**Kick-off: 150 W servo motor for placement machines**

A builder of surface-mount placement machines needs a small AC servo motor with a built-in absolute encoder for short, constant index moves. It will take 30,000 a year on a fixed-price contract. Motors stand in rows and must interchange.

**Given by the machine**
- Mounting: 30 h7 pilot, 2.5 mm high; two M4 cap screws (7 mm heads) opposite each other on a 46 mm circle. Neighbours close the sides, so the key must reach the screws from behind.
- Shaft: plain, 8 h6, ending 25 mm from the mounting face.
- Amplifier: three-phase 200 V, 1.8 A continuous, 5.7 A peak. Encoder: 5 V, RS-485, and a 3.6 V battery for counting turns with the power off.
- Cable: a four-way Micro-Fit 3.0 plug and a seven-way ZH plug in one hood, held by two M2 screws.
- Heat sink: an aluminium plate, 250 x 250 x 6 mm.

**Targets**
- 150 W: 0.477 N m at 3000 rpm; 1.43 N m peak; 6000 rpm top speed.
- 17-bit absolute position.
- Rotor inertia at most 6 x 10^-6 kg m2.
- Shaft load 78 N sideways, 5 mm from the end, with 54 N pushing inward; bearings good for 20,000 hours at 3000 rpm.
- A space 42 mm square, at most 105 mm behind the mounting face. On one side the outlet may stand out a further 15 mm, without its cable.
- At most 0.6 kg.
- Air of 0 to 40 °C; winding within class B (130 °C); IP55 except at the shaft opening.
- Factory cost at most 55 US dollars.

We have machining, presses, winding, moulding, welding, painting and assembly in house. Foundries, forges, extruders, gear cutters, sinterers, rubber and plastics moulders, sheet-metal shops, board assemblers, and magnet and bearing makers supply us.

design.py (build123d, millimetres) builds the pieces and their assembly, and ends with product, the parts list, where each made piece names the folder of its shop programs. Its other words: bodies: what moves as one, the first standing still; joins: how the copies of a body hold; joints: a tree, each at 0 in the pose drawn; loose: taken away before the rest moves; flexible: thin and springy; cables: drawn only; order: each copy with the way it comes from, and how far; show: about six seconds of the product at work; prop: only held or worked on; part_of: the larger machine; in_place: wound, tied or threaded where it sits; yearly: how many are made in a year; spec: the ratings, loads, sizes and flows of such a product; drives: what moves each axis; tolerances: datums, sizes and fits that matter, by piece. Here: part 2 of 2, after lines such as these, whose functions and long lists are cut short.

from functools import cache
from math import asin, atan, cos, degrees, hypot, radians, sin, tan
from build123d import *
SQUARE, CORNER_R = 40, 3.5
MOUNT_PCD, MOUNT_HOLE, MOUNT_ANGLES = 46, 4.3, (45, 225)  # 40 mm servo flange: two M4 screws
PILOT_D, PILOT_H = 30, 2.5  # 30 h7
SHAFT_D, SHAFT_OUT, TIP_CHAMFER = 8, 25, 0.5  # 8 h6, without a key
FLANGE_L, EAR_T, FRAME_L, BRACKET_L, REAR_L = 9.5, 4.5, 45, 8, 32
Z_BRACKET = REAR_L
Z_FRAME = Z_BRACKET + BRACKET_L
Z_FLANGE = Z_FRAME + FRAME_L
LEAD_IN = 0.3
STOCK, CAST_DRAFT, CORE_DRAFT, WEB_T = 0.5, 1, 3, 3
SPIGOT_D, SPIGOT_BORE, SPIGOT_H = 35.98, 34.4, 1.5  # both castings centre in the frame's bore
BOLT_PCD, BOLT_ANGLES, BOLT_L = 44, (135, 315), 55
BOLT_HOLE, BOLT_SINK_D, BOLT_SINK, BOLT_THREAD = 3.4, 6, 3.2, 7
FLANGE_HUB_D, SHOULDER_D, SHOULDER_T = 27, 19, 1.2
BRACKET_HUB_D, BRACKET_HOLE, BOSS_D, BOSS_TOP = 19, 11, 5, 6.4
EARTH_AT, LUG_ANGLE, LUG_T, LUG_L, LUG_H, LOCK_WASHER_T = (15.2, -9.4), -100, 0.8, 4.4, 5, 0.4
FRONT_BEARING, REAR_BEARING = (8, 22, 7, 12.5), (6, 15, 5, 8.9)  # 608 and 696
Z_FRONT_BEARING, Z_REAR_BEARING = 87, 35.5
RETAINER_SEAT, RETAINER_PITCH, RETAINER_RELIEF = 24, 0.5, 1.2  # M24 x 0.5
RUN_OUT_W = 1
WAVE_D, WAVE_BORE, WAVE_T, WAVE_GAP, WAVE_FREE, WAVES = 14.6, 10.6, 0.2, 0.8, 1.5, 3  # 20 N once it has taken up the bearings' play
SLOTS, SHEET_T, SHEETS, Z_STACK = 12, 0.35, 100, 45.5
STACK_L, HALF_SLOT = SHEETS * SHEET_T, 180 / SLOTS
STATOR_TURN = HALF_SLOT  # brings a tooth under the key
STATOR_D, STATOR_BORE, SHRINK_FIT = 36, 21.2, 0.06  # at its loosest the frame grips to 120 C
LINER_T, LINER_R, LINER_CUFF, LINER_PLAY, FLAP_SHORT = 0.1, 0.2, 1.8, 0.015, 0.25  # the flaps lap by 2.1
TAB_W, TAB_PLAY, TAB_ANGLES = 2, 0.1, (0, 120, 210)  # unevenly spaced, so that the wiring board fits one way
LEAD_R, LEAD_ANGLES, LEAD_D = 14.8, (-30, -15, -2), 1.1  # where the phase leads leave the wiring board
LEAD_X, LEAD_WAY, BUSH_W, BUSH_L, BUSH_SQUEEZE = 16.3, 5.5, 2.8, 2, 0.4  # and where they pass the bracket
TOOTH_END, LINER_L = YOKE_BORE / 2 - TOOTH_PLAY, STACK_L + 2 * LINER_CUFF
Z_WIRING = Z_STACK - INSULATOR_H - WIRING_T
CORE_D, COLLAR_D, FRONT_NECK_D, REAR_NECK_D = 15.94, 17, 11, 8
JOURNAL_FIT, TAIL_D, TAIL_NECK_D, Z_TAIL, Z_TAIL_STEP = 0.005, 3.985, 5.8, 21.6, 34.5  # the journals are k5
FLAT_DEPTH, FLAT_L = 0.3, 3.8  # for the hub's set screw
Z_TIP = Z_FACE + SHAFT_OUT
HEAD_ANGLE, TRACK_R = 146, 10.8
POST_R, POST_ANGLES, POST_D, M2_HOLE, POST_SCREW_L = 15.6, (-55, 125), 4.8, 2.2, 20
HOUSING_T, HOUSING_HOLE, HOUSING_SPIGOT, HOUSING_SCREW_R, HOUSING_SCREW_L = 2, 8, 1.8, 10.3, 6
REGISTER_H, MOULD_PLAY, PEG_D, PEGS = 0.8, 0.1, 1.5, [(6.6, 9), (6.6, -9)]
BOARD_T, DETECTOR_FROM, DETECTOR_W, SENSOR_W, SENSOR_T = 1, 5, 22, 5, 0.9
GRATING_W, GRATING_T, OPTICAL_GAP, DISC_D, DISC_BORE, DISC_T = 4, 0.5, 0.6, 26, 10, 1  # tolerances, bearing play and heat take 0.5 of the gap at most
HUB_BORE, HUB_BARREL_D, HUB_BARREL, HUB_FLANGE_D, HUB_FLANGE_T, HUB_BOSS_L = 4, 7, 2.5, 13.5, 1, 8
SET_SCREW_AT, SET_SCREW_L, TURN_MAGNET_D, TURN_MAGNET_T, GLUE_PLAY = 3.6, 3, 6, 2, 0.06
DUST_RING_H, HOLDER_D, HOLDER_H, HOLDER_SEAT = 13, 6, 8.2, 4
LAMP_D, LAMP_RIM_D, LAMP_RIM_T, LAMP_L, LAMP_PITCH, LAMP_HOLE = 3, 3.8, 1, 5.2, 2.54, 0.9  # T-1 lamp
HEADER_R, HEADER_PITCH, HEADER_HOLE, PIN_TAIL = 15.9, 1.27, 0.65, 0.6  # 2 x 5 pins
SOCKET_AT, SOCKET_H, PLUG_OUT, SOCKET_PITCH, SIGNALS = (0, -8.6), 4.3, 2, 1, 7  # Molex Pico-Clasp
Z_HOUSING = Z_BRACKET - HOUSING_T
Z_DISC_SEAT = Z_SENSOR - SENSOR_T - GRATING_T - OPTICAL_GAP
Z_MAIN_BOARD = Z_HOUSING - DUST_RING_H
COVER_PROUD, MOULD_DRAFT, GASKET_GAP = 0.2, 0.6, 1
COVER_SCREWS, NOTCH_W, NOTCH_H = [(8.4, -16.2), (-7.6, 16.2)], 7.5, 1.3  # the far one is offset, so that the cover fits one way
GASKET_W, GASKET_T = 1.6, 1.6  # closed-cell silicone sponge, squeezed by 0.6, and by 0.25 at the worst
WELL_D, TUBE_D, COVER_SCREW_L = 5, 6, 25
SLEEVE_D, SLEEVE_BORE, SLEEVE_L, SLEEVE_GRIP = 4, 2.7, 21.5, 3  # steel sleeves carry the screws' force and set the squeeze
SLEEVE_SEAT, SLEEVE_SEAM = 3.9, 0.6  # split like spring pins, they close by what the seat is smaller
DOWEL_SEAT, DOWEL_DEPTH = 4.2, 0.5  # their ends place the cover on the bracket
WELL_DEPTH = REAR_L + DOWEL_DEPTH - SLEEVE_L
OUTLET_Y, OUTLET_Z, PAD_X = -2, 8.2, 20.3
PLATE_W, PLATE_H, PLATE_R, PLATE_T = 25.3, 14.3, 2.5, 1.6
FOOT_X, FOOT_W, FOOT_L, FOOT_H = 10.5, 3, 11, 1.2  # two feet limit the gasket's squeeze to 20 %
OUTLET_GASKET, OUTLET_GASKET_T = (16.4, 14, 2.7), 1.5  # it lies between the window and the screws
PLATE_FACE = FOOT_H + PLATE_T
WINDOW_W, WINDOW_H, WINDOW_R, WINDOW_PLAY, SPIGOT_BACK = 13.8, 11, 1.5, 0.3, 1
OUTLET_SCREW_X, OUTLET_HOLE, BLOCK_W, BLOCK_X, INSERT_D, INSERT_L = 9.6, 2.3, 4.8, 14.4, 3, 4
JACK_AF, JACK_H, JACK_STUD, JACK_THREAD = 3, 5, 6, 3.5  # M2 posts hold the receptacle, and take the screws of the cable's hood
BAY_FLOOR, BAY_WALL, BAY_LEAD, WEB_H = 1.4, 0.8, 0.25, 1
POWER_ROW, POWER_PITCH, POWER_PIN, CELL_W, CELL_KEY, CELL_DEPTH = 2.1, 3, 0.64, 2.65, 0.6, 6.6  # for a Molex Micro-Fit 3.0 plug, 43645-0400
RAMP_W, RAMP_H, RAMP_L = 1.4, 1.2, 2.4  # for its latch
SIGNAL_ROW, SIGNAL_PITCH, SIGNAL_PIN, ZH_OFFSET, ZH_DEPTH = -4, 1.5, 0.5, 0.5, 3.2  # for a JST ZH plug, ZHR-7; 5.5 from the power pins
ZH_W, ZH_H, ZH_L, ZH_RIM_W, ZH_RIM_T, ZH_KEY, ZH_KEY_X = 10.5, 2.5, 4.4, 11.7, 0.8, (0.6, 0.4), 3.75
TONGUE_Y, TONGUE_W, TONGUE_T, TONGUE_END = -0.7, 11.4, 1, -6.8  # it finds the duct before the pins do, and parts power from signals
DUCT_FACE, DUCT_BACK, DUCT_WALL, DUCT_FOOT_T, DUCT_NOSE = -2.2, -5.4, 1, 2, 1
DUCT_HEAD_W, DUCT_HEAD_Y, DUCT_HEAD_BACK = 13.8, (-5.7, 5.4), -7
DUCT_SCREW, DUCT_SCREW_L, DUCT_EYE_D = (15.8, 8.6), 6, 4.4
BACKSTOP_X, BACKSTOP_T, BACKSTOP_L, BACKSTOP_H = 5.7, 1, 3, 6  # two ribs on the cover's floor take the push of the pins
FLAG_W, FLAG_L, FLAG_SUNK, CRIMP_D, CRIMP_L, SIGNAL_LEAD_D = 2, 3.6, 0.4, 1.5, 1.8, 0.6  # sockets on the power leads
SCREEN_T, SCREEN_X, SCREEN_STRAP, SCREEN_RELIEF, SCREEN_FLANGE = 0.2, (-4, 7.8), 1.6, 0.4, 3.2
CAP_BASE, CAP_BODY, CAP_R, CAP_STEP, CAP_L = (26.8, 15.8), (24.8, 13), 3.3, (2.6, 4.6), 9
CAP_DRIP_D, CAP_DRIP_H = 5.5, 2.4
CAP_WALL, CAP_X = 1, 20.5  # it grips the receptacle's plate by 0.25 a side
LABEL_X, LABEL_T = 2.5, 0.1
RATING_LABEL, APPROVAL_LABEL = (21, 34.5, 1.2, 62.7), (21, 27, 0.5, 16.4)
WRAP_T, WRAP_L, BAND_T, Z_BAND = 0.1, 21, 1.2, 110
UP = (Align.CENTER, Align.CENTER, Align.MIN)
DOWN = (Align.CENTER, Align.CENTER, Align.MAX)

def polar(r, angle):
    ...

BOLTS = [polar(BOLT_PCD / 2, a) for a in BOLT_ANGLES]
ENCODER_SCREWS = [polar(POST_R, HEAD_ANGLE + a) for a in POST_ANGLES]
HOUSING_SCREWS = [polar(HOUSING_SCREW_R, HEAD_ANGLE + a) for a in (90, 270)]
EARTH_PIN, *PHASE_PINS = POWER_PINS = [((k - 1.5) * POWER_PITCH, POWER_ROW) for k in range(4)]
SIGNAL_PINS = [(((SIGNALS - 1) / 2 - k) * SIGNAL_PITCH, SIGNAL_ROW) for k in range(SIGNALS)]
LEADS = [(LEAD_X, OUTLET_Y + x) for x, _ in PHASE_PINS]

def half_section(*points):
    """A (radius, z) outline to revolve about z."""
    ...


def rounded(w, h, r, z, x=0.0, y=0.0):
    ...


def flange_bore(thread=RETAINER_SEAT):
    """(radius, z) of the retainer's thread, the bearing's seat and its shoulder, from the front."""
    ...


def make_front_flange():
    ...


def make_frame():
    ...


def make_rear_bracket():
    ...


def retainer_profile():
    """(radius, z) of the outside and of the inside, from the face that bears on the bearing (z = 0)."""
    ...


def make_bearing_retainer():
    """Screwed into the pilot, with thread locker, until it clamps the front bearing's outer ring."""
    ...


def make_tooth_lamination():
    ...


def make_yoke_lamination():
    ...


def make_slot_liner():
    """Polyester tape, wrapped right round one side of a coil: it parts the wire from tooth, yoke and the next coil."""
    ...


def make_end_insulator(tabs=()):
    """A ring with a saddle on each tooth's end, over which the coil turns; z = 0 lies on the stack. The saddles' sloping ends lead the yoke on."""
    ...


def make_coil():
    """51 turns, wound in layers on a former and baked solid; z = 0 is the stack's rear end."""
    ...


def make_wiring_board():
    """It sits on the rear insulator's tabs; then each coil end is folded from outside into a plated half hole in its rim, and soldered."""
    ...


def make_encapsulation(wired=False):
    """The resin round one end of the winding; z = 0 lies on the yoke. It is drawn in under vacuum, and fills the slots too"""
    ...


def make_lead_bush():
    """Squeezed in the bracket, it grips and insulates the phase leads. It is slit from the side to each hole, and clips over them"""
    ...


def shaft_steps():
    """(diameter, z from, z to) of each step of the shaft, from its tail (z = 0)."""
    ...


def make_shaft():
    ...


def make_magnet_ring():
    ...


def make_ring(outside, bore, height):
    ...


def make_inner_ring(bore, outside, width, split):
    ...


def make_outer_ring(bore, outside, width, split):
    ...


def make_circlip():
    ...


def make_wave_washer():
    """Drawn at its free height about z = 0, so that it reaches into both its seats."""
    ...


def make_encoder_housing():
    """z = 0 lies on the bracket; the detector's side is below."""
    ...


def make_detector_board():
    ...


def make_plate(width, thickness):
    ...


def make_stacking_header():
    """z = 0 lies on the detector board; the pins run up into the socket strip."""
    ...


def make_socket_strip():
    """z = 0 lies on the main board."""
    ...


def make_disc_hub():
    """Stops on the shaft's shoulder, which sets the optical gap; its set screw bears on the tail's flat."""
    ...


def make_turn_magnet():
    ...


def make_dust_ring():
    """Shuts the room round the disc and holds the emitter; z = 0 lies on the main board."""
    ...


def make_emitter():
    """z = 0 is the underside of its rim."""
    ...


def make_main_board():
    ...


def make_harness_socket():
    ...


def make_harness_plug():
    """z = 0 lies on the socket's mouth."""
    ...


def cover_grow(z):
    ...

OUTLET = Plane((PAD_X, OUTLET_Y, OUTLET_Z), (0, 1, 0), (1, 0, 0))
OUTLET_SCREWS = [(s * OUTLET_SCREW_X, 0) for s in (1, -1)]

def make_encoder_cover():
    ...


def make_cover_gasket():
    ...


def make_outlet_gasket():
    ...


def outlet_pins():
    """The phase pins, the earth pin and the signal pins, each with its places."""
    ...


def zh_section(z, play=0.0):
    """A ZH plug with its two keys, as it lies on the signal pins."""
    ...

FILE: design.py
def make_receptacle():
    """Moulded round its pins, which pass straight through: outside they take the cable's two plugs, inside they plug into the lead duct. z = 0 lies on the cover."""
    row, mouth, signal_mouth, wall = 3 * POWER_PITCH + CELL_W, BAY_FLOOR + CELL_DEPTH, BAY_FLOOR + ZH_DEPTH, POWER_ROW + CELL_W / 2 + BAY_WALL
    low = SIGNAL_ROW + ZH_OFFSET - ZH_H / 2 - MOULD_PLAY - BAY_WALL
    with BuildPart() as p:
        extrude(rounded(PLATE_W, PLATE_H, PLATE_R, FOOT_H), PLATE_T)
        extrude(rounded(WINDOW_W, WINDOW_H, WINDOW_R, FOOT_H), -FOOT_H - SPIGOT_BACK, taper=MOULD_DRAFT)
        for side in (1, -1):
            extrude(rounded(FOOT_W, FOOT_L, 0.8, 0, side * FOOT_X), FOOT_H)
        # Inside: the tongue, and a rib between each two power pins
        extrude(rounded(TONGUE_W, TONGUE_T + MOULD_PLAY, 0.2, -SPIGOT_BACK, y=TONGUE_Y), TONGUE_END + LEAD_IN + SPIGOT_BACK, taper=MOULD_DRAFT)
        extrude(p.faces().sort_by(Axis.Z)[0], LEAD_IN, taper=30)
        for x, y in PHASE_PINS:
            extrude(rounded(BAY_WALL, CELL_W + BAY_WALL, 0.2, -SPIGOT_BACK, x - POWER_PITCH / 2, y), DUCT_FACE + 2 * MOULD_PLAY + SPIGOT_BACK)
        # Power bay: keyed at its ends, with a chamfered mouth and low webs between the pins; and the ramp for the latch
        extrude(rounded(ZH_W + 2 * (BAY_WALL + MOULD_PLAY), POWER_ROW - low, 0.5, PLATE_FACE, y=(POWER_ROW + low) / 2), signal_mouth - PLATE_FACE, taper=MOULD_DRAFT)
        extrude(rounded(row + 2 * BAY_WALL, CELL_W + 2 * BAY_WALL, 0.5, PLATE_FACE, y=POWER_ROW), mouth - PLATE_FACE, taper=MOULD_DRAFT)
        with BuildSketch(Plane.YZ):
            Polygon((wall - 0.2, mouth - RAMP_L), (wall + RAMP_H, mouth - RAMP_L), (wall + RAMP_H, mouth - RAMP_L + 0.5), (wall - 0.2, mouth), align=None)
        extrude(amount=RAMP_W / 2, both=True)
        with BuildSketch(Plane.XY.offset(mouth)) as cells:
            with Locations(*POWER_PINS):
                Rectangle(CELL_W, CELL_W)
            chamfer([v for v in cells.vertices() if v.Y < POWER_ROW and abs(v.X) > row / 2 - 0.01], CELL_KEY)
        extrude(amount=-CELL_DEPTH, taper=MOULD_DRAFT, mode=Mode.SUBTRACT)
        extrude(rounded(3 * POWER_PITCH, CELL_W, 0.1, mouth, y=POWER_ROW), WEB_H - CELL_DEPTH, taper=MOULD_DRAFT, mode=Mode.SUBTRACT)
        extrude(rounded(row + 2 * BAY_LEAD, CELL_W + 2 * BAY_LEAD, 0.1 + BAY_LEAD, mouth, y=POWER_ROW), -BAY_LEAD, taper=45, mode=Mode.SUBTRACT)
        # Signal bay
        extrude(zh_section(signal_mouth, MOULD_PLAY), -ZH_DEPTH, taper=MOULD_DRAFT, mode=Mode.SUBTRACT)
        extrude(zh_section(signal_mouth, MOULD_PLAY + BAY_LEAD), -BAY_LEAD - 0.05, taper=45, mode=Mode.SUBTRACT)
        with Locations(*OUTLET_SCREWS):
            Hole(OUTLET_HOLE / 2)
        for pin, places in outlet_pins():
            with Locations(*places):
                add(pin, mode=Mode.SUBTRACT)
    return p.part


LEAD_Z, DUCT_END = LEAD_X - PAD_X, Z_BRACKET - OUTLET_Z - SCREEN_T
DUCT_EYE = DUCT_SCREW[1] - OUTLET_Y, DUCT_SCREW[0] - PAD_X  # its x and z on the outlet


def make_lead_duct():
    """Stands on the bracket, and leads the phases along the cover's wall, each in a groove of its own, to the sockets in its head; the head holds the signal plug too."""
    (low, high), middle, width = DUCT_HEAD_Y, PHASE_PINS[1][0], 2 * POWER_PITCH + LEAD_D + 2 * DUCT_WALL
    through, groove = DUCT_HEAD_BACK - DUCT_FACE, LEAD_D + 0.05
    with BuildPart() as p:
        extrude(rounded(DUCT_HEAD_W, high - low, 1, DUCT_FACE, y=(high + low) / 2), through, taper=MOULD_DRAFT)
        extrude(rounded(width, DUCT_END, 0.3, DUCT_FACE, middle, DUCT_END / 2), DUCT_BACK - DUCT_FACE, taper=MOULD_DRAFT)
        with BuildSketch(Plane.XZ.offset(-DUCT_END)):  # foot, forked for its screw
            with Locations((DUCT_EYE[0], DUCT_FACE)):
                Rectangle(DUCT_EYE[0] - middle, DUCT_FACE - DUCT_BACK, align=(Align.MAX, Align.MAX))
            with Locations(DUCT_EYE):
                Circle(DUCT_EYE_D / 2)
                Rectangle(DUCT_EYE_D, DUCT_FACE - DUCT_EYE[1], align=(Align.CENTER, Align.MIN))
            SlotCenterPoint((DUCT_EYE[0], DUCT_FACE), DUCT_EYE, M2_HOLE, mode=Mode.SUBTRACT)
        extrude(amount=DUCT_FOOT_T)
        with Locations(*[(x + POWER_PITCH / 2, DUCT_END - 1, LEAD_Z) for x, _ in PHASE_PINS[:2]]):  # two noses stand in the bracket's slot, under the bush
            Box(POWER_PITCH - groove, 1 + SCREEN_T + DUCT_NOSE, BUSH_W - 2 * MOULD_PLAY, align=(Align.CENTER, Align.MIN, Align.CENTER))
        chamfer(p.edges().filter_by(Axis.X).group_by(Axis.Y)[-1], LEAD_IN)
        with Locations(*[(x, y, DUCT_FACE) for x, y in POWER_PINS]):
            Box(FLAG_W, FLAG_W, FLAG_L + FLAG_SUNK, align=DOWN, mode=Mode.SUBTRACT)
            for w, length in ((CRIMP_D + MOULD_PLAY, FLAG_W / 2 + CRIMP_L + MOULD_PLAY), (groove, DUCT_END)):
                Box(w, length, DUCT_FACE - LEAD_Z + w / 2, align=(Align.CENTER, Align.MIN, Align.MAX), mode=Mode.SUBTRACT)
        extrude(rounded(TONGUE_W + 2 * MOULD_PLAY, TONGUE_T + 3 * MOULD_PLAY, 0.2, DUCT_FACE, y=TONGUE_Y), through, taper=MOULD_DRAFT, mode=Mode.SUBTRACT)
        extrude(rounded(TONGUE_W + 2 * LEAD_IN, TONGUE_T + 3 * LEAD_IN, 0.5, DUCT_FACE, y=TONGUE_Y), -LEAD_IN, taper=45, mode=Mode.SUBTRACT)
        extrude(zh_section(DUCT_FACE), through, mode=Mode.SUBTRACT)
        with Locations((0, SIGNAL_ROW + ZH_OFFSET, DUCT_HEAD_BACK)):
            Box(ZH_RIM_W + 2 * MOULD_PLAY, ZH_H, ZH_RIM_T, align=UP, mode=Mode.SUBTRACT)
    return p.part


def screen_tab():
    """(x, z) of the screen's tab under the duct's foot, from the end of its bend."""
    with BuildSketch() as s:
        with Locations((SCREEN_X[1] - SCREEN_STRAP, DUCT_BACK + SCREEN_T)):
            Rectangle(DUCT_EYE[0] - SCREEN_X[1] + SCREEN_STRAP, DUCT_EYE[1] + DUCT_EYE_D / 2 - DUCT_BACK - SCREEN_T, align=(Align.MIN, Align.MIN))
        with Locations(DUCT_EYE):
            Circle(DUCT_EYE_D / 2)
            Circle(M2_HOLE / 2, mode=Mode.SUBTRACT)
    return s.sketch


def make_screen():
    """Earthed on the bracket's bare face, it stands between the phase leads and the encoder; its bends have a radius of one thickness."""
    (left, right), t, low, end = SCREEN_X, SCREEN_T, DUCT_HEAD_Y[1], DUCT_END - SCREEN_T
    with BuildPart() as p:
        with BuildSketch(Plane.YZ.offset(left)) as s:  # web and flange
            Polygon((end - SCREEN_RELIEF, DUCT_BACK), (low, DUCT_BACK), (low, DUCT_BACK - SCREEN_FLANGE), (low + t, DUCT_BACK - SCREEN_FLANGE),
                    (low + t, DUCT_BACK - t), (end - SCREEN_RELIEF, DUCT_BACK - t), align=None)
            for r, corner in ((2 * t, (low, DUCT_BACK)), (t, (low + t, DUCT_BACK - t))):
                fillet(s.vertices().sort_by_distance(corner)[0], r)
        extrude(amount=right - left, dir=(1, 0, 0))
        with BuildSketch(Plane.YZ.offset(right - SCREEN_STRAP)):  # strap
            with Locations((end, DUCT_BACK + t)):
                Circle(2 * t)
                Circle(t, mode=Mode.SUBTRACT)
                Rectangle(1, 1, align=(Align.MIN, Align.MAX), mode=Mode.INTERSECT)
            with Locations((end, DUCT_BACK)):
                Rectangle(SCREEN_RELIEF, t, align=(Align.MAX, Align.MAX))
        extrude(amount=SCREEN_STRAP)
        extrude(Plane.XZ.offset(-DUCT_END) * screen_tab(), t, dir=(0, 1, 0))
    return p.part


def make_flag_socket():
    """In its place along the outlet's z; the lead is crimped in a barrel at its side."""
    with BuildPart() as p:
        with Locations((0, 0, DUCT_FACE - FLAG_SUNK)):
            Box(FLAG_W, FLAG_W, FLAG_L, align=DOWN)
            Box(POWER_PIN, POWER_PIN, FLAG_L - 0.1, align=DOWN, mode=Mode.SUBTRACT)
        chamfer(p.faces().sort_by(Axis.Z)[-1].inner_wires()[0].edges(), LEAD_IN)
        with Locations(Location((0, FLAG_W / 2, LEAD_Z), (-90, 0, 0))):
            add(make_ring(CRIMP_D, LEAD_D, CRIMP_L))
    return p.part


def make_outlet_plug():
    """In its place in the duct's head."""
    with BuildPart() as p:
        extrude(zh_section(DUCT_HEAD_BACK), ZH_L)
        with Locations((0, SIGNAL_ROW + ZH_OFFSET, DUCT_HEAD_BACK)):
            Box(ZH_RIM_W, ZH_H, ZH_RIM_T, align=UP)
        with Locations(*[(x, y, DUCT_HEAD_BACK + ZH_L) for x, y in SIGNAL_PINS]):
            Hole(SIGNAL_PIN / 2, ZH_L - 1)
            Cone(SIGNAL_PIN / 2, SIGNAL_PIN / 2 + LEAD_IN, LEAD_IN, align=DOWN, mode=Mode.SUBTRACT)
    return p.part


def cap_sections(inset, end):
    (base_w, base_h), (w, h) = CAP_BASE, CAP_BODY
    rows = [(base_w, base_h, 0), (base_w, base_h, CAP_STEP[0]), (w, h, CAP_STEP[1]), (w - 0.2, h - 0.2, end)]
    return [rounded(w - 2 * inset, h - 2 * inset, CAP_R - inset, z) for w, h, z in rows]


def make_outlet_cap():
    with BuildPart() as room:
        loft(cap_sections(CAP_WALL, CAP_L - CAP_WALL), ruled=True)
    with BuildPart() as p:
        loft(cap_sections(0, CAP_L), ruled=True)
        fillet(p.edges().group_by(Axis.Z)[-1], 1.6)
        for z in CAP_STEP:
            fillet([e for e in p.edges() if abs(e.bounding_box().min.Z - z) + abs(e.bounding_box().max.Z - z) < 0.01], 2)
        with BuildSketch(Plane.XZ):
            with BuildLine():
                Spline((CAP_DRIP_D, CAP_L), (CAP_DRIP_D / 3, CAP_L + CAP_DRIP_H / 2), (0, CAP_L + CAP_DRIP_H), tangents=[(-1, 0.1), (-1, 0)])
                Polyline((0, CAP_L + CAP_DRIP_H), (0, CAP_L), (CAP_DRIP_D, CAP_L))
            make_face()
        revolve(axis=Axis.Z)
        add(room.part, mode=Mode.SUBTRACT)
    return p.part


def make_label(width, height, corner, _):
    with BuildPart() as p:
        extrude(rounded(width, height, corner, 0), LABEL_T)
    return p.part


# ---------------------------------------------------------------- small bought parts
def make_cap_screw(d, length):
    """ISO 4762; z = 0 is under the head."""
    head, key = {2: (3.8, 1.5), 2.5: (4.5, 2), 3: (5.5, 2.5)}[d]
    with BuildPart() as p:
        Cylinder(head / 2, d, align=UP)
        Cylinder(d / 2, length, align=DOWN)
        chamfer(p.edges().group_by(Axis.Z)[0] + p.edges().group_by(Axis.Z)[-1], d / 10)
        with BuildSketch(Plane.XY.offset(d)):
            RegularPolygon(key / 2, 6, major_radius=False)
        extrude(amount=-0.55 * d, mode=Mode.SUBTRACT)
    return p.part


def make_jack_post():
    """z = 0 is under its hexagon."""
    with BuildPart() as p:
        with BuildSketch():
            RegularPolygon(JACK_AF / 2, 6, major_radius=False, rotation=30)
        extrude(amount=JACK_H)
        Cylinder(2 / 2, JACK_STUD, align=DOWN)
        with Locations((0, 0, JACK_H)):
            Hole(2 / 2, JACK_THREAD)
    return p.part


def make_insert():
    with BuildPart() as p:
        Cylinder(INSERT_D / 2, INSERT_L, align=DOWN)
        Hole(2 / 2)
    return p.part


def make_sleeve():
    with BuildPart() as p:
        add(make_ring(SLEEVE_D, SLEEVE_BORE, SLEEVE_L))
        Box(SLEEVE_D, SLEEVE_SEAM, SLEEVE_L, align=(Align.MIN, Align.CENTER, Align.MIN), mode=Mode.SUBTRACT)
    return p.part


def make_set_screw():
    """ISO 4026 M2.5."""
    with BuildPart() as p:
        Cylinder(2.5 / 2, SET_SCREW_L, align=DOWN)
        chamfer(p.edges().group_by(Axis.Z)[0], 0.4)
        with BuildSketch():
            RegularPolygon(1.3 / 2, 6, major_radius=False)
        extrude(amount=-1.2, mode=Mode.SUBTRACT)
    return p.part


def make_earth_lug():
    """A ring terminal, bent up at a right angle."""
    with BuildPart() as p:
        with BuildSketch():
            Circle(2.7)
            Rectangle(LUG_L, 2, align=(Align.MIN, Align.CENTER))
            Circle(1.6, mode=Mode.SUBTRACT)
        extrude(amount=LUG_T)
        with Locations((LUG_L, 0)):
            Cylinder(1.1, LUG_H, align=UP)
    return p.part


def make_shaft_wrap():
    """z = 0 lies on the shaft's end."""
    r = SHAFT_D / 2
    with BuildPart() as p:
        revolve(half_section((0, 0), (r - TIP_CHAMFER, 0), (r, -TIP_CHAMFER), (r, -WRAP_L), (r + WRAP_T, -WRAP_L), (r + WRAP_T, -0.45), (r - 0.45, WRAP_T), (0, WRAP_T)), Axis.Z)
    return p.part


def make_rubber_band():
    """Three turns that cross each other."""
    r = SHAFT_D / 2 + WRAP_T
    with BuildPart() as p:
        for k, (outside, lean) in enumerate([(1.3, (2, 4, 0)), (0.9, (-3, 7, 0)), (1.1, (3, -7, 0))]):
            with Locations(Location((0, 0, (k - 1) * BAND_T), lean)):
                Cylinder(r + outside, BAND_T + 0.1)
        Hole(r)
    return p.part


# ---------------------------------------------------------------- places
def at(z, xy=(0, 0), turn=0, over=False):
    """A place on or beside the axis, turned about it, and turned over about its own x if asked."""
    return Pos(*xy, z) * Rot(0, 0, turn) * Rot(180 * over, 0, 0)


def on_outlet(x, y, z):
    return OUTLET.location * Pos(x, y, z)


DETECTOR = at(Z_HOUSING, turn=HEAD_ANGLE, over=True)
MAIN_BOARD = at(Z_MAIN_BOARD, turn=HEAD_ANGLE, over=True)
PLUG = MAIN_BOARD * Pos(*SOCKET_AT, BOARD_T + SOCKET_H)
LUG = at(Z_BRACKET, EARTH_AT, LUG_ANGLE, True)
TOOTH_ANGLES = [STATOR_TURN + 2 * HALF_SLOT * k for k in range(SLOTS)]

if __name__ == "__main__":
    tooth, yoke, coil, liner = make_tooth_lamination(), make_yoke_lamination(), make_coil(), make_slot_liner()
    bolt, cover_screw, jack_post, insert = make_cap_screw(3, BOLT_L), make_cap_screw(2.5, COVER_SCREW_L), make_jack_post(), make_insert()
    housing_screw, board_screw = make_cap_screw(2, HOUSING_SCREW_L), make_cap_screw(2, POST_SCREW_L)
    sleeve, flag_socket = make_sleeve(), make_flag_socket()
    power_contact, earth_contact, signal_contact = (pin for pin, _ in outlet_pins())
    assembly = Compound(children=[
        at(Z_FRAME) * make_frame(),  # Frame-1
        at(Z_FLANGE) * make_front_flange(),  # Front flange-1
        at(Z_FRONT_BEARING + FRONT_BEARING[2]) * make_bearing_retainer(),  # Bearing retainer-1
        at(Z_BRACKET) * make_rear_bracket(),  # Rear bracket-1
        *[at(Z_BRACKET + BOLT_SINK, xy, over=True) * bolt for xy in BOLTS],  # Through bolt
        *[at(Z_STACK + k * SHEET_T, turn=STATOR_TURN) * tooth for k in range(SHEETS)],  # Stator tooth lamination
        *[at(Z_STACK + k * SHEET_T, turn=STATOR_TURN) * yoke for k in range(SHEETS)],  # Stator yoke lamination
        *[at(Z_STACK - LINER_CUFF + over * LINER_L, turn=a, over=over) * liner for a in TOOTH_ANGLES for over in (False, True)],  # Slot liner
        at(Z_STACK + STACK_L, turn=STATOR_TURN) * make_end_insulator(),  # End insulator-1
        at(Z_STACK, turn=STATOR_TURN, over=True) * make_end_insulator(TAB_ANGLES),  # Rear end insulator-1
        *[at(Z_STACK, turn=a) * coil for a in TOOTH_ANGLES],  # Stator coil
        at(Z_WIRING, turn=STATOR_TURN) * make_wiring_board(),  # Wiring board-1
        at(Z_STACK + STACK_L, turn=STATOR_TURN) * make_encapsulation(),  # Front encapsulation-1
        at(Z_STACK, turn=STATOR_TURN, over=True) * make_encapsulation(wired=True),  # Rear encapsulation-1
        at(Z_BRACKET + DUCT_NOSE, LEADS[1]) * make_lead_bush(),  # Lead bush-1
        at(Z_TAIL) * make_shaft(),  # Rotor shaft-1
        at(Z_STACK) * make_magnet_ring(),  # Rotor magnet ring-1
        at(Z_FRONT_BEARING) * make_inner_ring(*FRONT_BEARING),  # Front bearing inner ring-1
        at(Z_FRONT_BEARING) * make_outer_ring(*FRONT_BEARING),  # Front bearing outer ring-1
        at(Z_FRONT_BEARING + FRONT_BEARING[2]) * make_circlip(),  # Shaft circlip-1
        at(Z_REAR_BEARING) * make_inner_ring(*REAR_BEARING),  # Rear bearing inner ring-1
        at(Z_REAR_BEARING) * make_outer_ring(*REAR_BEARING),  # Rear bearing outer ring-1
        at(Z_REAR_BEARING - WAVE_GAP / 2) * make_wave_washer(),  # Wave washer-1
        LUG * make_earth_lug(),  # Earth lug-1
        at(Z_BRACKET - LUG_T, EARTH_AT, over=True) * make_ring(6, 3.2, LOCK_WASHER_T),  # Earth lock washer-1
        at(Z_BRACKET - LUG_T - LOCK_WASHER_T, EARTH_AT, over=True) * make_cap_screw(3, 5),  # Earth screw-1
        at(Z_BRACKET, turn=HEAD_ANGLE) * make_encoder_housing(),  # Encoder housing-1
        *[at(Z_HOUSING, xy, over=True) * housing_screw for xy in HOUSING_SCREWS],  # Thread-locked housing screw
        DETECTOR * make_detector_board(),  # Detector board-1
        DETECTOR * Pos(TRACK_R, 0, BOARD_T) * make_plate(SENSOR_W, SENSOR_T),  # Photodiode array-1
        DETECTOR * Pos(TRACK_R, 0, BOARD_T + SENSOR_T) * make_plate(GRATING_W, GRATING_T),  # Fixed grating-1
        DETECTOR * Pos(HEADER_R, 0, BOARD_T) * make_stacking_header(),  # Stacking header-1
        at(Z_DISC_SEAT) * make_disc_hub(),  # Disc hub-1
        at(Z_DISC_SEAT - DISC_T) * make_ring(DISC_D, DISC_BORE, DISC_T),  # Encoder code disc-1
        at(Z_DISC_SEAT - HUB_BOSS_L) * make_turn_magnet(),  # Turn magnet-1
        Location((0, FLAT_DEPTH - TAIL_D / 2 - SET_SCREW_L, Z_DISC_SEAT - SET_SCREW_AT), (90, 0, 0)) * make_set_screw(),  # Thread-locked set screw-1
        at(Z_MAIN_BOARD, turn=HEAD_ANGLE) * make_dust_ring(),  # Dust ring-1
        at(Z_MAIN_BOARD + HOLDER_SEAT - LAMP_RIM_T, polar(TRACK_R, HEAD_ANGLE), HEAD_ANGLE) * make_emitter(),  # Emitter-1
        MAIN_BOARD * make_main_board(),  # Encoder main board-1
        at(Z_MAIN_BOARD, polar(HEADER_R, HEAD_ANGLE), HEAD_ANGLE) * make_socket_strip(),  # Socket strip-1
        *[at(Z_MAIN_BOARD - BOARD_T, xy, over=True) * board_screw for xy in ENCODER_SCREWS],  # Thread-locked board screw
        MAIN_BOARD * Pos(*SOCKET_AT, BOARD_T) * make_harness_socket(),  # Harness socket-1
        PLUG * make_harness_plug(),  # Harness plug-1
        on_outlet(0, 0, 0) * make_screen(),  # Screen-1
        on_outlet(0, 0, 0) * make_lead_duct(),  # Lead duct-1
        at(Z_BRACKET - SCREEN_T - DUCT_FOOT_T, DUCT_SCREW, over=True) * make_cap_screw(2, DUCT_SCREW_L),  # Thread-locked duct screw-1
        *[on_outlet(x, y, 0) * flag_socket for x, y in PHASE_PINS + [EARTH_PIN]],  # Lead socket
        on_outlet(0, 0, 0) * make_outlet_plug(),  # Outlet plug-1
        at(REAR_L - (GASKET_GAP + GASKET_T) / 2) * make_cover_gasket(),  # Cover gasket-1
        at(0) * make_encoder_cover(),  # Encoder cover-1
        *[at(WELL_DEPTH, xy) * sleeve for xy in COVER_SCREWS],  # Cover sleeve
        *[at(WELL_DEPTH, xy, over=True) * cover_screw for xy in COVER_SCREWS],  # Thread-locked cover screw
        *[on_outlet(x, y, 0) * insert for x, y in OUTLET_SCREWS],  # Cover insert
        on_outlet(0, 0, (FOOT_H - OUTLET_GASKET_T) / 2) * make_outlet_gasket(),  # Outlet gasket-1
        on_outlet(0, 0, 0) * make_receptacle(),  # Receptacle-1
        *[on_outlet(x, y, 0) * power_contact for x, y in PHASE_PINS],  # Power contact
        on_outlet(*EARTH_PIN, 0) * earth_contact,  # Earth contact-1
        *[on_outlet(x, y, 0) * signal_contact for x, y in SIGNAL_PINS],  # Signal contact
        *[on_outlet(x, y, PLATE_FACE) * jack_post for x, y in OUTLET_SCREWS],  # Thread-locked jack post
        on_outlet(0, 0, CAP_X - PAD_X) * make_outlet_cap(),  # Outlet cap-1
        Location((LABEL_X, -SQUARE / 2, RATING_LABEL[3]), (90, 0, 0)) * make_label(*RATING_LABEL),  # Rating label-1
        Location((LABEL_X, -SQUARE / 2 - cover_grow(APPROVAL_LABEL[3]), APPROVAL_LABEL[3]), (90 + MOULD_DRAFT, 0, 0)) * make_label(*APPROVAL_LABEL),  # Approval label-1
        at(Z_TIP) * make_shaft_wrap(),  # Shaft wrap-1
        at(Z_BAND) * make_rubber_band(),  # Rubber band-1
    ])


# ---------------------------------------------------------------- product
def copies(name, count):
    return [f"{name}-{k + 1}" for k in range(count)]


TEETH, YOKES = copies("Stator tooth lamination", SHEETS), copies("Stator yoke lamination", SHEETS)
COILS, LINERS = copies("Stator coil", SLOTS), copies("Slot liner", 2 * SLOTS)
POWER_CONTACTS, SIGNAL_CONTACTS = [*copies("Power contact", len(PHASE_PINS)), "Earth contact-1"], copies("Signal contact", SIGNALS)
LEAD_SOCKETS, SLEEVES = copies("Lead socket", len(POWER_PINS)), copies("Cover sleeve", len(COVER_SCREWS))
FRONT, REAR, SIDE, INWARD, LABEL_SIDE = [0, 0, 1], [0, 0, -1], [1, 0, 0], [-1, 0, 0], [0, -1, 0]


def put(names, way=None, travel=0):
    step = {"put": [names] if isinstance(names, str) else names}
    return {**step, "from": way, "travel": travel} if way else step


def stacked(sheets):
    return [put(sheets[0]), *[put(sheet, FRONT, 5) for sheet in sheets[1:]]]


def on_step(name):
    d, start, end = shaft_steps()[name]
    return [d / 2, 0, (start + end) / 2]


def cable(d, colour, *points):
    return {"d": d, "finish": f"{colour} plastic", "through": [["stator", list(place), list(way)] for place, way in points]}


def jog(start, end):
    """From start to end, heading for the rear at both, by two equal arcs."""
    start, end = Vector(start), Vector(end)
    aside = Vector(end.X - start.X, end.Y - start.Y)
    across, down = polar(1, 90 - 2 * degrees(atan(aside.length / (start.Z - end.Z))))
    return [(start, REAR), ((start + end) / 2, aside.normalized() * across + Vector(0, 0, -down)), (end, REAR)]


def crimp(pin):
    return LEAD_X, OUTLET_Y + pin[0], OUTLET_Z + pin[1] + FLAG_W / 2


def phase_lead(k, colour):
    start = (*polar(LEAD_R, STATOR_TURN + LEAD_ANGLES[k]), Z_WIRING)
    return cable(LEAD_D, colour, *jog(start, (*LEADS[k], Z_BRACKET + WEB_T - 0.4)), (crimp(PHASE_PINS[k]), REAR))


def earth_lead():
    x, y, z = crimp(EARTH_PIN)
    return cable(LEAD_D, "green", *jog((LUG * Pos(LUG_L, 0, LUG_H)).position, (x, y, OUTLET_Z + DUCT_HEAD_Y[1] + 1)), ((x, y, z), REAR))


def signal_lead(k, colour):
    """From the plug on the main board, down to the cover's floor and across it to the plug in the duct's head."""
    start, (x, y) = (PLUG * Pos(((SIGNALS - 1) / 2 - k) * SOCKET_PITCH, 0, PLUG_OUT)).position, SIGNAL_PINS[k]
    end, way = on_outlet(x, y, DUCT_HEAD_BACK).position, Vector(*polar(1, HEAD_ANGLE - 90))
    fall = start.Z - end.Z
    return cable(SIGNAL_LEAD_D, colour, (start, REAR), (start + way * fall * 0.7 - Vector(0, 0, fall), way), (end - Vector(BACKSTOP_L + 1, 0), SIDE), (end, SIDE))


product = {
    "name": "AC servo motor, 150 W, 40 mm flange",
    "yearly": 30000,
    "part_of": "surface-mount placement machine",
    "pieces": {
        "Frame": {"folder": "frame", "material": "aluminium 6061-T6", "finish": "black paint"},
        "Front flange": {"folder": "front_flange", "material": "aluminium A380", "finish": "aluminium",  # its sides are painted black, and only its machined faces are bright
                         "threads": [{"male": False, "d": RETAINER_SEAT, "pitch": RETAINER_PITCH, "from": [0, 0, flange_bore()[0][1]], "to": [0, 0, flange_bore()[2][1] + RUN_OUT_W]}]},
        "Bearing retainer": {"folder": "bearing_retainer", "material": "aluminium 6061-T6", "finish": "black paint",
                             "threads": [{"male": True, "d": RETAINER_SEAT, "pitch": RETAINER_PITCH, "from": [0, 0, 0], "to": [0, 0, retainer_profile()[0][-1][1]]}]},
        "Rear bracket": {"folder": "rear_bracket", "material": "aluminium A380", "finish": "black paint"},
        "Stator tooth lamination": {"folder": "tooth_lamination", "material": "electrical steel M270-35A", "finish": "steel"},
        "Stator yoke lamination": {"folder": "yoke_lamination", "material": "electrical steel M270-35A", "finish": "steel"},
        "End insulator": {"folder": "end_insulator", "material": "PBT-GF30 V0", "finish": "#e8e2cf plastic"},
        "Rear end insulator": {"folder": "rear_end_insulator", "material": "PBT-GF30 V0", "finish": "#e8e2cf plastic"},
        "Wiring board": {"folder": "wiring_board", "material": "FR4", "finish": "green plastic"},
        "Lead bush": {"folder": "lead_bush", "material": "silicone", "finish": "#b5482f rubber"},
        "Rotor shaft": {"folder": "shaft", "material": "steel C45", "finish": "steel"},
        "Encoder housing": {"folder": "encoder_housing", "material": "PPS-GF40", "finish": "#4a4038 plastic"},
        "Detector board": {"folder": "detector_board", "material": "FR4", "finish": "green plastic"},
        "Disc hub": {"folder": "disc_hub", "material": "aluminium 6061-T6", "finish": "aluminium"},
        "Dust ring": {"folder": "dust_ring", "material": "PBT-GF30 V0", "finish": "black plastic"},
        "Encoder main board": {"folder": "main_board", "material": "FR4", "finish": "green plastic"},
        "Screen": {"folder": "screen", "material": "brass C260", "finish": "tin"},
        "Lead duct": {"folder": "lead_duct", "material": "PBT-GF30 V0", "finish": "#e8e2cf plastic"},
        "Cover gasket": {"folder": "cover_gasket", "material": "foam", "finish": "#77787c rubber"},  # silicone sponge: the bracket reaches 95 C
        "Encoder cover": {"folder": "encoder_cover", "material": "PBT-GF30 V0", "finish": "black plastic"},
        "Outlet gasket": {"folder": "outlet_gasket", "material": "rubber NBR", "finish": "black rubber"},
        "Receptacle": {"folder": "receptacle", "material": "PBT-GF30 V0", "finish": "black plastic"},
        "Outlet cap": {"folder": "outlet_cap", "material": "TPE", "finish": "#0c0c0c plastic"},
        "Rating label": {"folder": "rating_label", "material": "PET", "finish": "#e6e6ea plastic"},
        "Approval label": {"folder": "approval_label", "material": "PET", "finish": "#cfcfc9 plastic"},

        # Wire, tape and resin are bought as stock, and wound, wrapped and poured in the shop; each coil is drawn as one solid
        "Stator coil": {"bought": "self-bonding enamelled copper winding wire 0.355 mm, grade 1B, class F, 51 turns of a 200 V 150 W motor winding", "material": "copper", "finish": "copper", "grams": 4.1},
        "Slot liner": {"bought": f"adhesive polyester electrical tape 0.1 mm, class B, on a reel slit to {LINER_L:g}", "material": "PET", "finish": "#efe9d2 plastic", "grams": 0.08, "flexible": True},
        "Front encapsulation": {"bought": "filled epoxy potting resin, class F", "material": "epoxy", "finish": "#6b4a22 plastic", "grams": 3},
        "Rear encapsulation": {"bought": "filled epoxy potting resin, class F", "material": "epoxy", "finish": "#6b4a22 plastic", "grams": 3},
        "Rotor magnet ring": {"bought": "sintered NdFeB radial ring magnet N45SH, not magnetised, 20.6 x 16 x 35", "material": "NdFeB", "finish": "nickel", "grams": 35},
        # Both bearings are shielded, greased for life, and of radial clearance C3, which their k5 journals need; balls and shields are drawn with the rings
        "Front bearing inner ring": {"bought": "BEARING 608 2Z C3", "material": "bearing steel", "finish": "steel"},
        "Front bearing outer ring": {"bought": "BEARING 608 2Z C3", "material": "bearing steel", "finish": "steel"},
        "Rear bearing inner ring": {"bought": "BEARING 696 2Z C3", "material": "bearing steel", "finish": "steel"},
        "Rear bearing outer ring": {"bought": "BEARING 696 2Z C3", "material": "bearing steel", "finish": "steel"},
        "Shaft circlip": {"bought": "circlip for shafts DIN 471, 8 x 0.8", "material": "spring steel", "finish": "steel", "grams": 0.2, "flexible": True},
        "Wave washer": {"bought": "wave spring washer for 15 mm bearings, 14.6 x 10.6 x 0.2, free height 1.5, 20 N at 1.0", "material": "spring steel", "finish": "blackened steel", "grams": 0.12, "flexible": True},
        "Through bolt": {"bought": f"ISO4762 M3x{BOLT_L}"},
        "Earth screw": {"bought": "ISO4762 M3x5"},
        "Earth lock washer": {"bought": "serrated lock washer DIN 6798 A 3.2", "material": "spring steel", "finish": "zinc steel", "grams": 0.05},
        "Earth lug": {"bought": "crimp ring terminal M3, right-angled, 0.2 to 0.5 mm2", "material": "copper", "finish": "tin", "grams": 0.3},
        "Thread-locked housing screw": {"bought": f"ISO4762 M2x{HOUSING_SCREW_L}"},
        "Thread-locked board screw": {"bought": f"ISO4762 M2x{POST_SCREW_L}"},
        "Thread-locked cover screw": {"bought": f"ISO4762 M2.5x{COVER_SCREW_L}"},
        "Thread-locked duct screw": {"bought": f"ISO4762 M2x{DUCT_SCREW_L}"},
        "Thread-locked set screw": {"bought": f"ISO4026 M2.5x{SET_SCREW_L}"},
        "Cover sleeve": {"bought": f"split spring sleeve, compression limiter for M2.5, {SLEEVE_D} x {SLEEVE_BORE} x {SLEEVE_L}", "material": "stainless spring steel", "finish": "steel", "grams": 1.1},
        "Cover insert": {"bought": f"INSERT M2x{INSERT_L}"},
        "Thread-locked jack post": {"bought": "hexagon spacer M2, male and female, 3 across flats, 5 high, stud 6", "material": "brass", "finish": "nickel", "grams": 0.35, "threads": [
            {"male": True, "d": 2, "pitch": 0.4, "from": [0, 0, 0], "to": [0, 0, -JACK_STUD]},
            {"male": False, "d": 2, "pitch": 0.4, "from": [0, 0, JACK_H], "to": [0, 0, JACK_H - JACK_THREAD]}]},
        "Photodiode array": {"bought": "nonius photodiode array iC-PN2656, optoQFN32, 5 V 10 mA", "material": "silicon", "finish": "#2a2440 plastic", "grams": 0.1},
        "Fixed grating": {"bought": "chrome-on-glass reticle 4 x 4 x 0.5", "material": "glass", "finish": "clear", "grams": 0.02},
        "Encoder code disc": {"bought": "chrome-on-glass code disc 26 x 10 x 1, nonius tracks of 256, 255 and 240 lines", "material": "glass", "finish": "chrome", "grams": 1.2},
        "Turn magnet": {"bought": "NdFeB disc magnet N35SH, 6 x 2, magnetised across its diameter", "material": "NdFeB", "finish": "nickel", "grams": 0.42},
        "Emitter": {"bought": "infrared LED with lens, T-1, 850 nm, 1.5 V 20 mA", "material": "epoxy", "finish": "clear", "grams": 0.1},
        "Stacking header": {"bought": "board stacking pin header 2 x 5, pitch 1.27, 7.2 high", "material": "brass", "finish": "gold", "grams": 0.25},
        "Socket strip": {"bought": "socket strip 2 x 5, pitch 1.27, 4.3 high, 1 A", "material": "PA6", "finish": "black plastic", "grams": 0.15},
        "Harness socket": {"bought": "Molex Pico-Clasp 501331-0707 socket, 7 ways, 1 A, 105 C", "material": "PA6", "finish": "#efe9d2 plastic", "grams": 0.15},
        "Harness plug": {"bought": "Molex Pico-Clasp 501939-0700 plug with crimp contacts, 7 ways, 1 A, 105 C", "material": "PA6", "finish": "white plastic", "grams": 0.1},
        "Outlet plug": {"bought": "JST ZHR-7 plug with crimp contacts, 7 ways, 1 A", "material": "PA6", "finish": "white plastic", "grams": 0.2},
        "Lead socket": {"bought": "barbed crimp flag socket contact for 0.64 mm square pins, 250 V 7 A", "material": "phosphor bronze", "finish": "gold", "grams": 0.08},
        "Power contact": {"bought": "square wire pin contact 0.64 x 11, 250 V 7 A", "material": "brass", "finish": "gold", "grams": 0.04},
        "Earth contact": {"bought": "square wire pin contact 0.64 x 13.4, 250 V 7 A", "material": "brass", "finish": "gold", "grams": 0.05},
        "Signal contact": {"bought": "round wire pin contact 0.5 x 9.6, 50 V 1 A", "material": "brass", "finish": "gold", "grams": 0.02},
        # Packing as shipped; it comes off before a pulley is fitted
        "Shaft wrap": {"bought": "rust-proofing polyethylene film 0.1 mm", "material": "LDPE", "finish": "clear", "grams": 0.05, "flexible": True, "prop": True},
        "Rubber band": {"bought": "rubber band 25 x 1.2", "material": "rubber", "finish": "#e6a23c rubber", "grams": 0.1, "prop": True},
    },
    "bodies": {
        "stator": ["Frame-1"],
        "rotor": ["Rotor shaft-1", "Rotor magnet ring-1", "Front bearing inner ring-1", "Rear bearing inner ring-1", "Shaft circlip-1", "Disc hub-1", "Encoder code disc-1", "Turn magnet-1",
                  "Thread-locked set screw-1"],
        "packing": ["Shaft wrap-1", "Rubber band-1"],
    },
    "joins": [
        *[[a, b, "glue"] for sheets in (TEETH, YOKES) for a, b in zip(sheets, sheets[1:])],  # bonding varnish, baked
        *[[sheet, "Frame-1", "press"] for sheet in YOKES],  # shrunk in against the collar
        *[[a, b, "glue"] for a, b in zip(TEETH, YOKES)],  # the warmed yoke slides over the teeth; the resin bonds it, and the nib clocks it
        ["Rear end insulator-1", TEETH[0], "glue"], ["End insulator-1", TEETH[-1], "glue"],
        *[[film, COILS[k // 2], "glue"] for k, film in enumerate(LINERS)],
        *[[coil, "Wiring board-1", "solder"] for coil in COILS],
        *[[coil, f"{end} encapsulation-1", "glue"] for coil in COILS for end in ("Front", "Rear")],
        ["Front encapsulation-1", YOKES[-1], "glue"], ["Rear encapsulation-1", YOKES[0], "glue"], ["Wiring board-1", "Rear encapsulation-1", "glue"],
        ["Front encapsulation-1", "End insulator-1", "glue"], ["Rear encapsulation-1", "Rear end insulator-1", "glue"],
        ["Front encapsulation-1", "Frame-1", "glue"], ["Rear encapsulation-1", "Frame-1", "glue"],
        ["Front flange-1", "Frame-1", "glue"], ["Rear bracket-1", "Frame-1", "glue"],  # only flange sealant; the through bolts carry the load
        ["Lead bush-1", "Rear bracket-1", "press"],
        ["Rotor magnet ring-1", "Rotor shaft-1", "glue"],  # cured hot, so that the warm shaft doesn't burst the ring
        ["Front bearing inner ring-1", "Rotor shaft-1", "press"], ["Rear bearing inner ring-1", "Rotor shaft-1", "press"], ["Shaft circlip-1", "Rotor shaft-1", "snap"],
        ["Encoder code disc-1", "Disc hub-1", "glue"], ["Turn magnet-1", "Disc hub-1", "glue"],
        ["Detector board-1", "Encoder housing-1", "glue"], ["Photodiode array-1", "Detector board-1", "solder"], ["Fixed grating-1", "Photodiode array-1", "glue"],
        ["Stacking header-1", "Detector board-1", "solder"], ["Emitter-1", "Dust ring-1", "glue"],
        *[[part, "Encoder main board-1", "solder"] for part in ("Emitter-1", "Socket strip-1", "Harness socket-1")],
        ["Stacking header-1", "Socket strip-1", "press"], ["Harness plug-1", "Harness socket-1", "press"],  # plugged in, and held by their springs
        *[[insert, "Encoder cover-1", "press"] for insert in copies("Cover insert", 2)],  # knurled, and melted in
        *[[sleeve, "Encoder cover-1", "press"] for sleeve in SLEEVES],
        *[["Receptacle-1", contact, "overmould"] for contact in POWER_CONTACTS + SIGNAL_CONTACTS],
        *[[socket, "Lead duct-1", "press"] for socket in [*LEAD_SOCKETS, "Outlet plug-1"]],
        *[[pin, socket, "press"] for pin, socket in zip(POWER_CONTACTS, LEAD_SOCKETS)], *[[pin, "Outlet plug-1", "press"] for pin in SIGNAL_CONTACTS],  # plugged in
        ["Outlet cap-1", "Receptacle-1", "press"], ["Rating label-1", "Frame-1", "glue"], ["Approval label-1", "Encoder cover-1", "glue"],
        ["Rubber band-1", "Shaft wrap-1", "tie"],
    ],
    "joints": [
        {"name": "shaft", "type": "hinge", "on": "stator", "moves": "rotor", "at": [0, 0, Z_FRONT_BEARING], "axis": FRONT},
        {"name": "unpack", "type": "slide", "on": "rotor", "moves": "packing", "at": [0, 0, Z_TIP], "axis": FRONT, "range": [0, SHAFT_OUT], "loose": True},
    ],
    # 12 slots and 10 poles, 4 coils x 51 turns a phase: with the magnet at 100 C, the shaft gives 0.48 N m at the rated 1.8 A and 1.46 at the peak of 5.7 A; ripple under 2 %
    # 3.2 ohms a phase: the winding reaches about 115 C on a plate of 250 x 250 x 6 in air of 40 C, within class B; 3000 rpm rated, 110 V of back EMF at the top speed of 6000
    "drives": [{"joint": "shaft", "by": [COILS[0], "Rotor magnet ring-1"], "rated": 0.477, "peak": 1.43, "speed": 36000, "brake": False}],
    # Rails, all from the amplifier in the host's cabinet, whose contactor is the stop circuit:
    #   200 V three-phase, 1.8 A (5.7 A peak): power contacts 3 to 1 (U, V, W), lead sockets, red, white and blue leads in the duct, wiring board, coils in star;
    #     in the order U, V, W the shaft turns forward, which is anticlockwise seen from the load
    #   earth: earth contact, lead socket, green lead, lug on bare metal of the rear bracket; on through the joint faces and bolts to frame and flange
    #   5 V, 0.1 A: signal contacts 1 and 2, red and black leads, main board; on through the header to the detector, and to the emitter
    #   3.6 V battery, 20 uA: signal contacts 3 and 4, orange and brown leads, turn counter on the main board
    #   RS-485 position data: signal contacts 5 and 6, blue and violet leads, from the main board's line driver
    #   the encoder cable's screen: signal contact 7, grey lead, main board, the screw beside its socket, rear bracket
    # The amplifier's fuses and overload model protect the winding. The power leads are PTFE, 600 V, 0.24 mm2
    "cables": [
        phase_lead(0, "blue"), phase_lead(1, "white"), phase_lead(2, "red"), earth_lead(),
        *[signal_lead(k, colour) for k, colour in enumerate(["red", "black", "orange", "brown", "blue", "#7a4fb0", "grey"])],
    ],
    "order": [
        {"group": "tooth stack", "steps": stacked(TEETH)},
        {"group": "yoke stack", "steps": stacked(YOKES)},
        *[{"group": f"lined coil {k + 1}", "steps": [put(coil), {"put": LINERS[2 * k:2 * k + 2], "in_place": "wound"}]} for k, coil in enumerate(COILS)],
        {"group": "wound stator", "steps": [
            put("@tooth stack"), put("Rear end insulator-1", REAR, 10), put("End insulator-1", FRONT, 10),
            *[put(f"@lined coil {k + 1}", [*polar(1, a), 0], 8) for k, a in enumerate(TOOTH_ANGLES)], put("@yoke stack", FRONT, 45), put("Wiring board-1", REAR, 10)]},
        {"group": "balanced rotor", "steps": [
            put("Rotor shaft-1"), put("Rotor magnet ring-1", REAR, 65), put(["Rear bearing inner ring-1", "Rear bearing outer ring-1"], REAR, 25)]},
        {"group": "front end", "steps": [
            put("Front flange-1"), put(["Front bearing inner ring-1", "Front bearing outer ring-1"], FRONT, 15), put("@balanced rotor", REAR, 45),
            put("Shaft circlip-1", FRONT, 30), put("Bearing retainer-1", FRONT, 30)]},
        {"group": "rear end", "steps": [put("Rear bracket-1"), put("Wave washer-1", FRONT, 12)]},
        {"group": "detector", "steps": [put("Detector board-1"), put("Photodiode array-1", REAR, 5), put("Fixed grating-1", REAR, 5), put("Stacking header-1", REAR, 5)]},
        {"group": "hub", "steps": [put("Disc hub-1"), put("Turn magnet-1", REAR, 5)]},
        {"group": "emitter ring", "steps": [put("Dust ring-1"), put("Emitter-1", REAR, 12)]},
        {"group": "main board", "steps": [put("Encoder main board-1"), put("Harness socket-1", REAR, 5), put("Socket strip-1", FRONT, 5), put("@emitter ring", FRONT, 8)]},
        {"group": "cover", "steps": [put("Encoder cover-1"), put(copies("Cover insert", 2), SIDE, 6), put(SLEEVES, FRONT, 25), put("Cover gasket-1", FRONT, 5)]},
        {"group": "outlet", "steps": [put("Receptacle-1"), put(POWER_CONTACTS + SIGNAL_CONTACTS, SIDE, 15), put("Outlet gasket-1", INWARD, 10)]},
        put("Frame-1"), put("@wound stator", REAR, 50), {"put": ["Front encapsulation-1", "Rear encapsulation-1"], "in_place": "poured"},
        # The phase leads, with their sockets crimped on, pass through the bracket's open slot; the bush is clipped on after
        put("@front end", FRONT, 70), put("@rear end", REAR, 25), put(copies("Through bolt", 2), REAR, 60), put("Lead bush-1", REAR, 8),
        put("Earth lug-1", REAR, 15), put("Earth lock washer-1", REAR, 15), put("Earth screw-1", REAR, 15),
        put("Encoder housing-1", REAR, 15), put(copies("Thread-locked housing screw", 2), REAR, 15), put("@detector", REAR, 15),
        put("@hub", REAR, 20), put("Thread-locked set screw-1", LABEL_SIDE, 20), put("Encoder code disc-1", REAR, 15), put("@main board", REAR, 20),
        put(copies("Thread-locked board screw", 2), REAR, 25),
        # All wiring is finished and tested in the open; no lead is fast to the cover, and the receptacle plugs in last
        put("Screen-1", REAR, 25), put("Lead duct-1", REAR, 25), put("Thread-locked duct screw-1", REAR, 35), put(LEAD_SOCKETS, SIDE, 6),
        put("Outlet plug-1", INWARD, 6), put("Harness plug-1", REAR, 6),
        put("@cover", REAR, 35), put(copies("Thread-locked cover screw", 2), REAR, 40),
        put("@outlet", SIDE, 10), put(copies("Thread-locked jack post", 2), SIDE, 15),
        put(["Rating label-1", "Approval label-1"], LABEL_SIDE, 5), put("Outlet cap-1", SIDE, 12), put("Shaft wrap-1", FRONT, 25), put("Rubber band-1", FRONT, 15),
    ],
    "show": [{"move": {"shaft": 90}, "seconds": 0.8}, {"move": {"shaft": 270}, "seconds": 1}, {"move": {"shaft": -180}, "seconds": 1.4},
             {"move": {"shaft": 1080}, "seconds": 3, "steady": True}],
    # The places of 0.03 keep the wave washer between 15 and 28 N, and the disc clear of the grating; those of 0.1 keep the retainer inside the pilot
    "tolerances": {
        "Front flange": {"general": "ISO 2768-mK", "datums": [[0, SQUARE / 2 - 1, 0], [PILOT_D / 2, 0, FLANGE_L + 1]], "features": [
            {"at": [PILOT_D / 2, 0, FLANGE_L + 1], "size": "h7"}, {"at": [FRONT_BEARING[1] / 2, 0, FLANGE_L / 2], "size": "H6", "position": 0.02, "ra": 0.8},
            {"at": [SPIGOT_D / 2, 0, -SPIGOT_H / 2], "size": "js6", "position": 0.03},
            {"at": [SHOULDER_D / 2 + 0.5, 0, Z_FRONT_BEARING - Z_FLANGE], "place": 0.03}, {"at": [PILOT_D / 2 - 1.5, 0, flange_bore()[0][1]], "place": 0.1}]},
        "Bearing retainer": {"general": "ISO 2768-mK", "datums": [[SHOULDER_D / 2 + 1, 0, 0], [SHOULDER_D / 2, 0, RETAINER_RELIEF / 2]], "features": [
            {"at": [RETAINER_SEAT / 2 - 1.5, 0, retainer_profile()[0][-1][1]], "place": 0.1}]},
        "Frame": {"general": "ISO 2768-mK", "datums": [[0, SQUARE / 2 - 1, FRAME_L], [STATOR_D / 2, 0, FRAME_L / 2]], "features": [
            {"at": [STATOR_D / 2, 0, FRAME_L / 2], "size": "js6"}, {"at": [STATOR_D / 2, 0, FRAME_L - 1], "size": "js6", "position": 0.03}, {"at": [0, SQUARE / 2 - 1, 0], "place": 0.03}]},
        "Rear bracket": {"general": "ISO 2768-mK", "datums": [[0, SQUARE / 2 - 1, BRACKET_L], [SPIGOT_D / 2, 0, BRACKET_L + SPIGOT_H / 2]], "features": [
            {"at": [SPIGOT_D / 2, 0, BRACKET_L + SPIGOT_H / 2], "size": "js6"}, {"at": [REAR_BEARING[1] / 2, 0, BRACKET_L - 2], "size": "H6", "position": 0.02, "ra": 0.8},
            {"at": [BRACKET_HOLE / 2 + 1, 0, Z_REAR_BEARING - WAVE_GAP - Z_BRACKET], "place": 0.03}, {"at": [-SQUARE / 2 + 1, 0, 0], "place": 0.03},
            *[{"at": [x + (DOWEL_SEAT + 2.5) / 4, y, DOWEL_DEPTH], "place": 0.03} for x, y in COVER_SCREWS]]},
        "Rotor shaft": {"general": "ISO 2768-mK", "datums": [[FRONT_NECK_D / 2 - 0.5, 0, Z_FRONT_BEARING - Z_TAIL], on_step("front journal")], "features": [
            {"at": on_step("output"), "size": "h6", "position": 0.02, "ra": 0.8}, {"at": on_step("front journal"), "size": "js5", "ra": 0.4},
            {"at": on_step("rear journal"), "size": "js5", "position": 0.01, "ra": 0.4}, {"at": on_step("tail"), "size": "js6", "position": 0.01},
            {"at": on_step("core"), "size": "js7", "position": 0.02},
            {"at": [REAR_NECK_D / 2 - 0.5, 0, shaft_steps()["rear neck"][1]], "place": 0.03}, {"at": [TAIL_NECK_D / 2 - 0.4, 0, shaft_steps()["tail neck"][1]], "place": 0.03}]},
        "Disc hub": {"general": "ISO 2768-mK", "datums": [[HUB_BARREL_D / 2 - 0.8, 0, HUB_BARREL], [HUB_BORE / 2, 0, 0]], "features": [
            {"at": [HUB_BORE / 2, 0, 0], "size": "H7"}, {"at": [HUB_FLANGE_D / 2 - 1, 0, 0], "place": 0.03}]},
    },
    # 80 C is the air in the encoder cover at rated load. IP55 holds except at the shaft's opening
    "spec": {
        "grams": 500, "size": [None, SQUARE, Z_TIP], "volts": 200, "watts": 150, "ip": 55, "rpm": 3000, "celsius": [0, 40], "ambient": 80,
        "mates": [["Front flange-1", f"PCD {MOUNT_PCD}"]],
        "loads": [{"on": "Rotor shaft-1", "newtons": 78, "way": SIDE, "at": [0, 0, Z_TIP - 5]}, {"on": "Rotor shaft-1", "newtons": 54, "way": REAR, "at": [0, 0, Z_TIP]},
                  {"joint": "shaft", "newton_metres": 1.43}],
    },
}
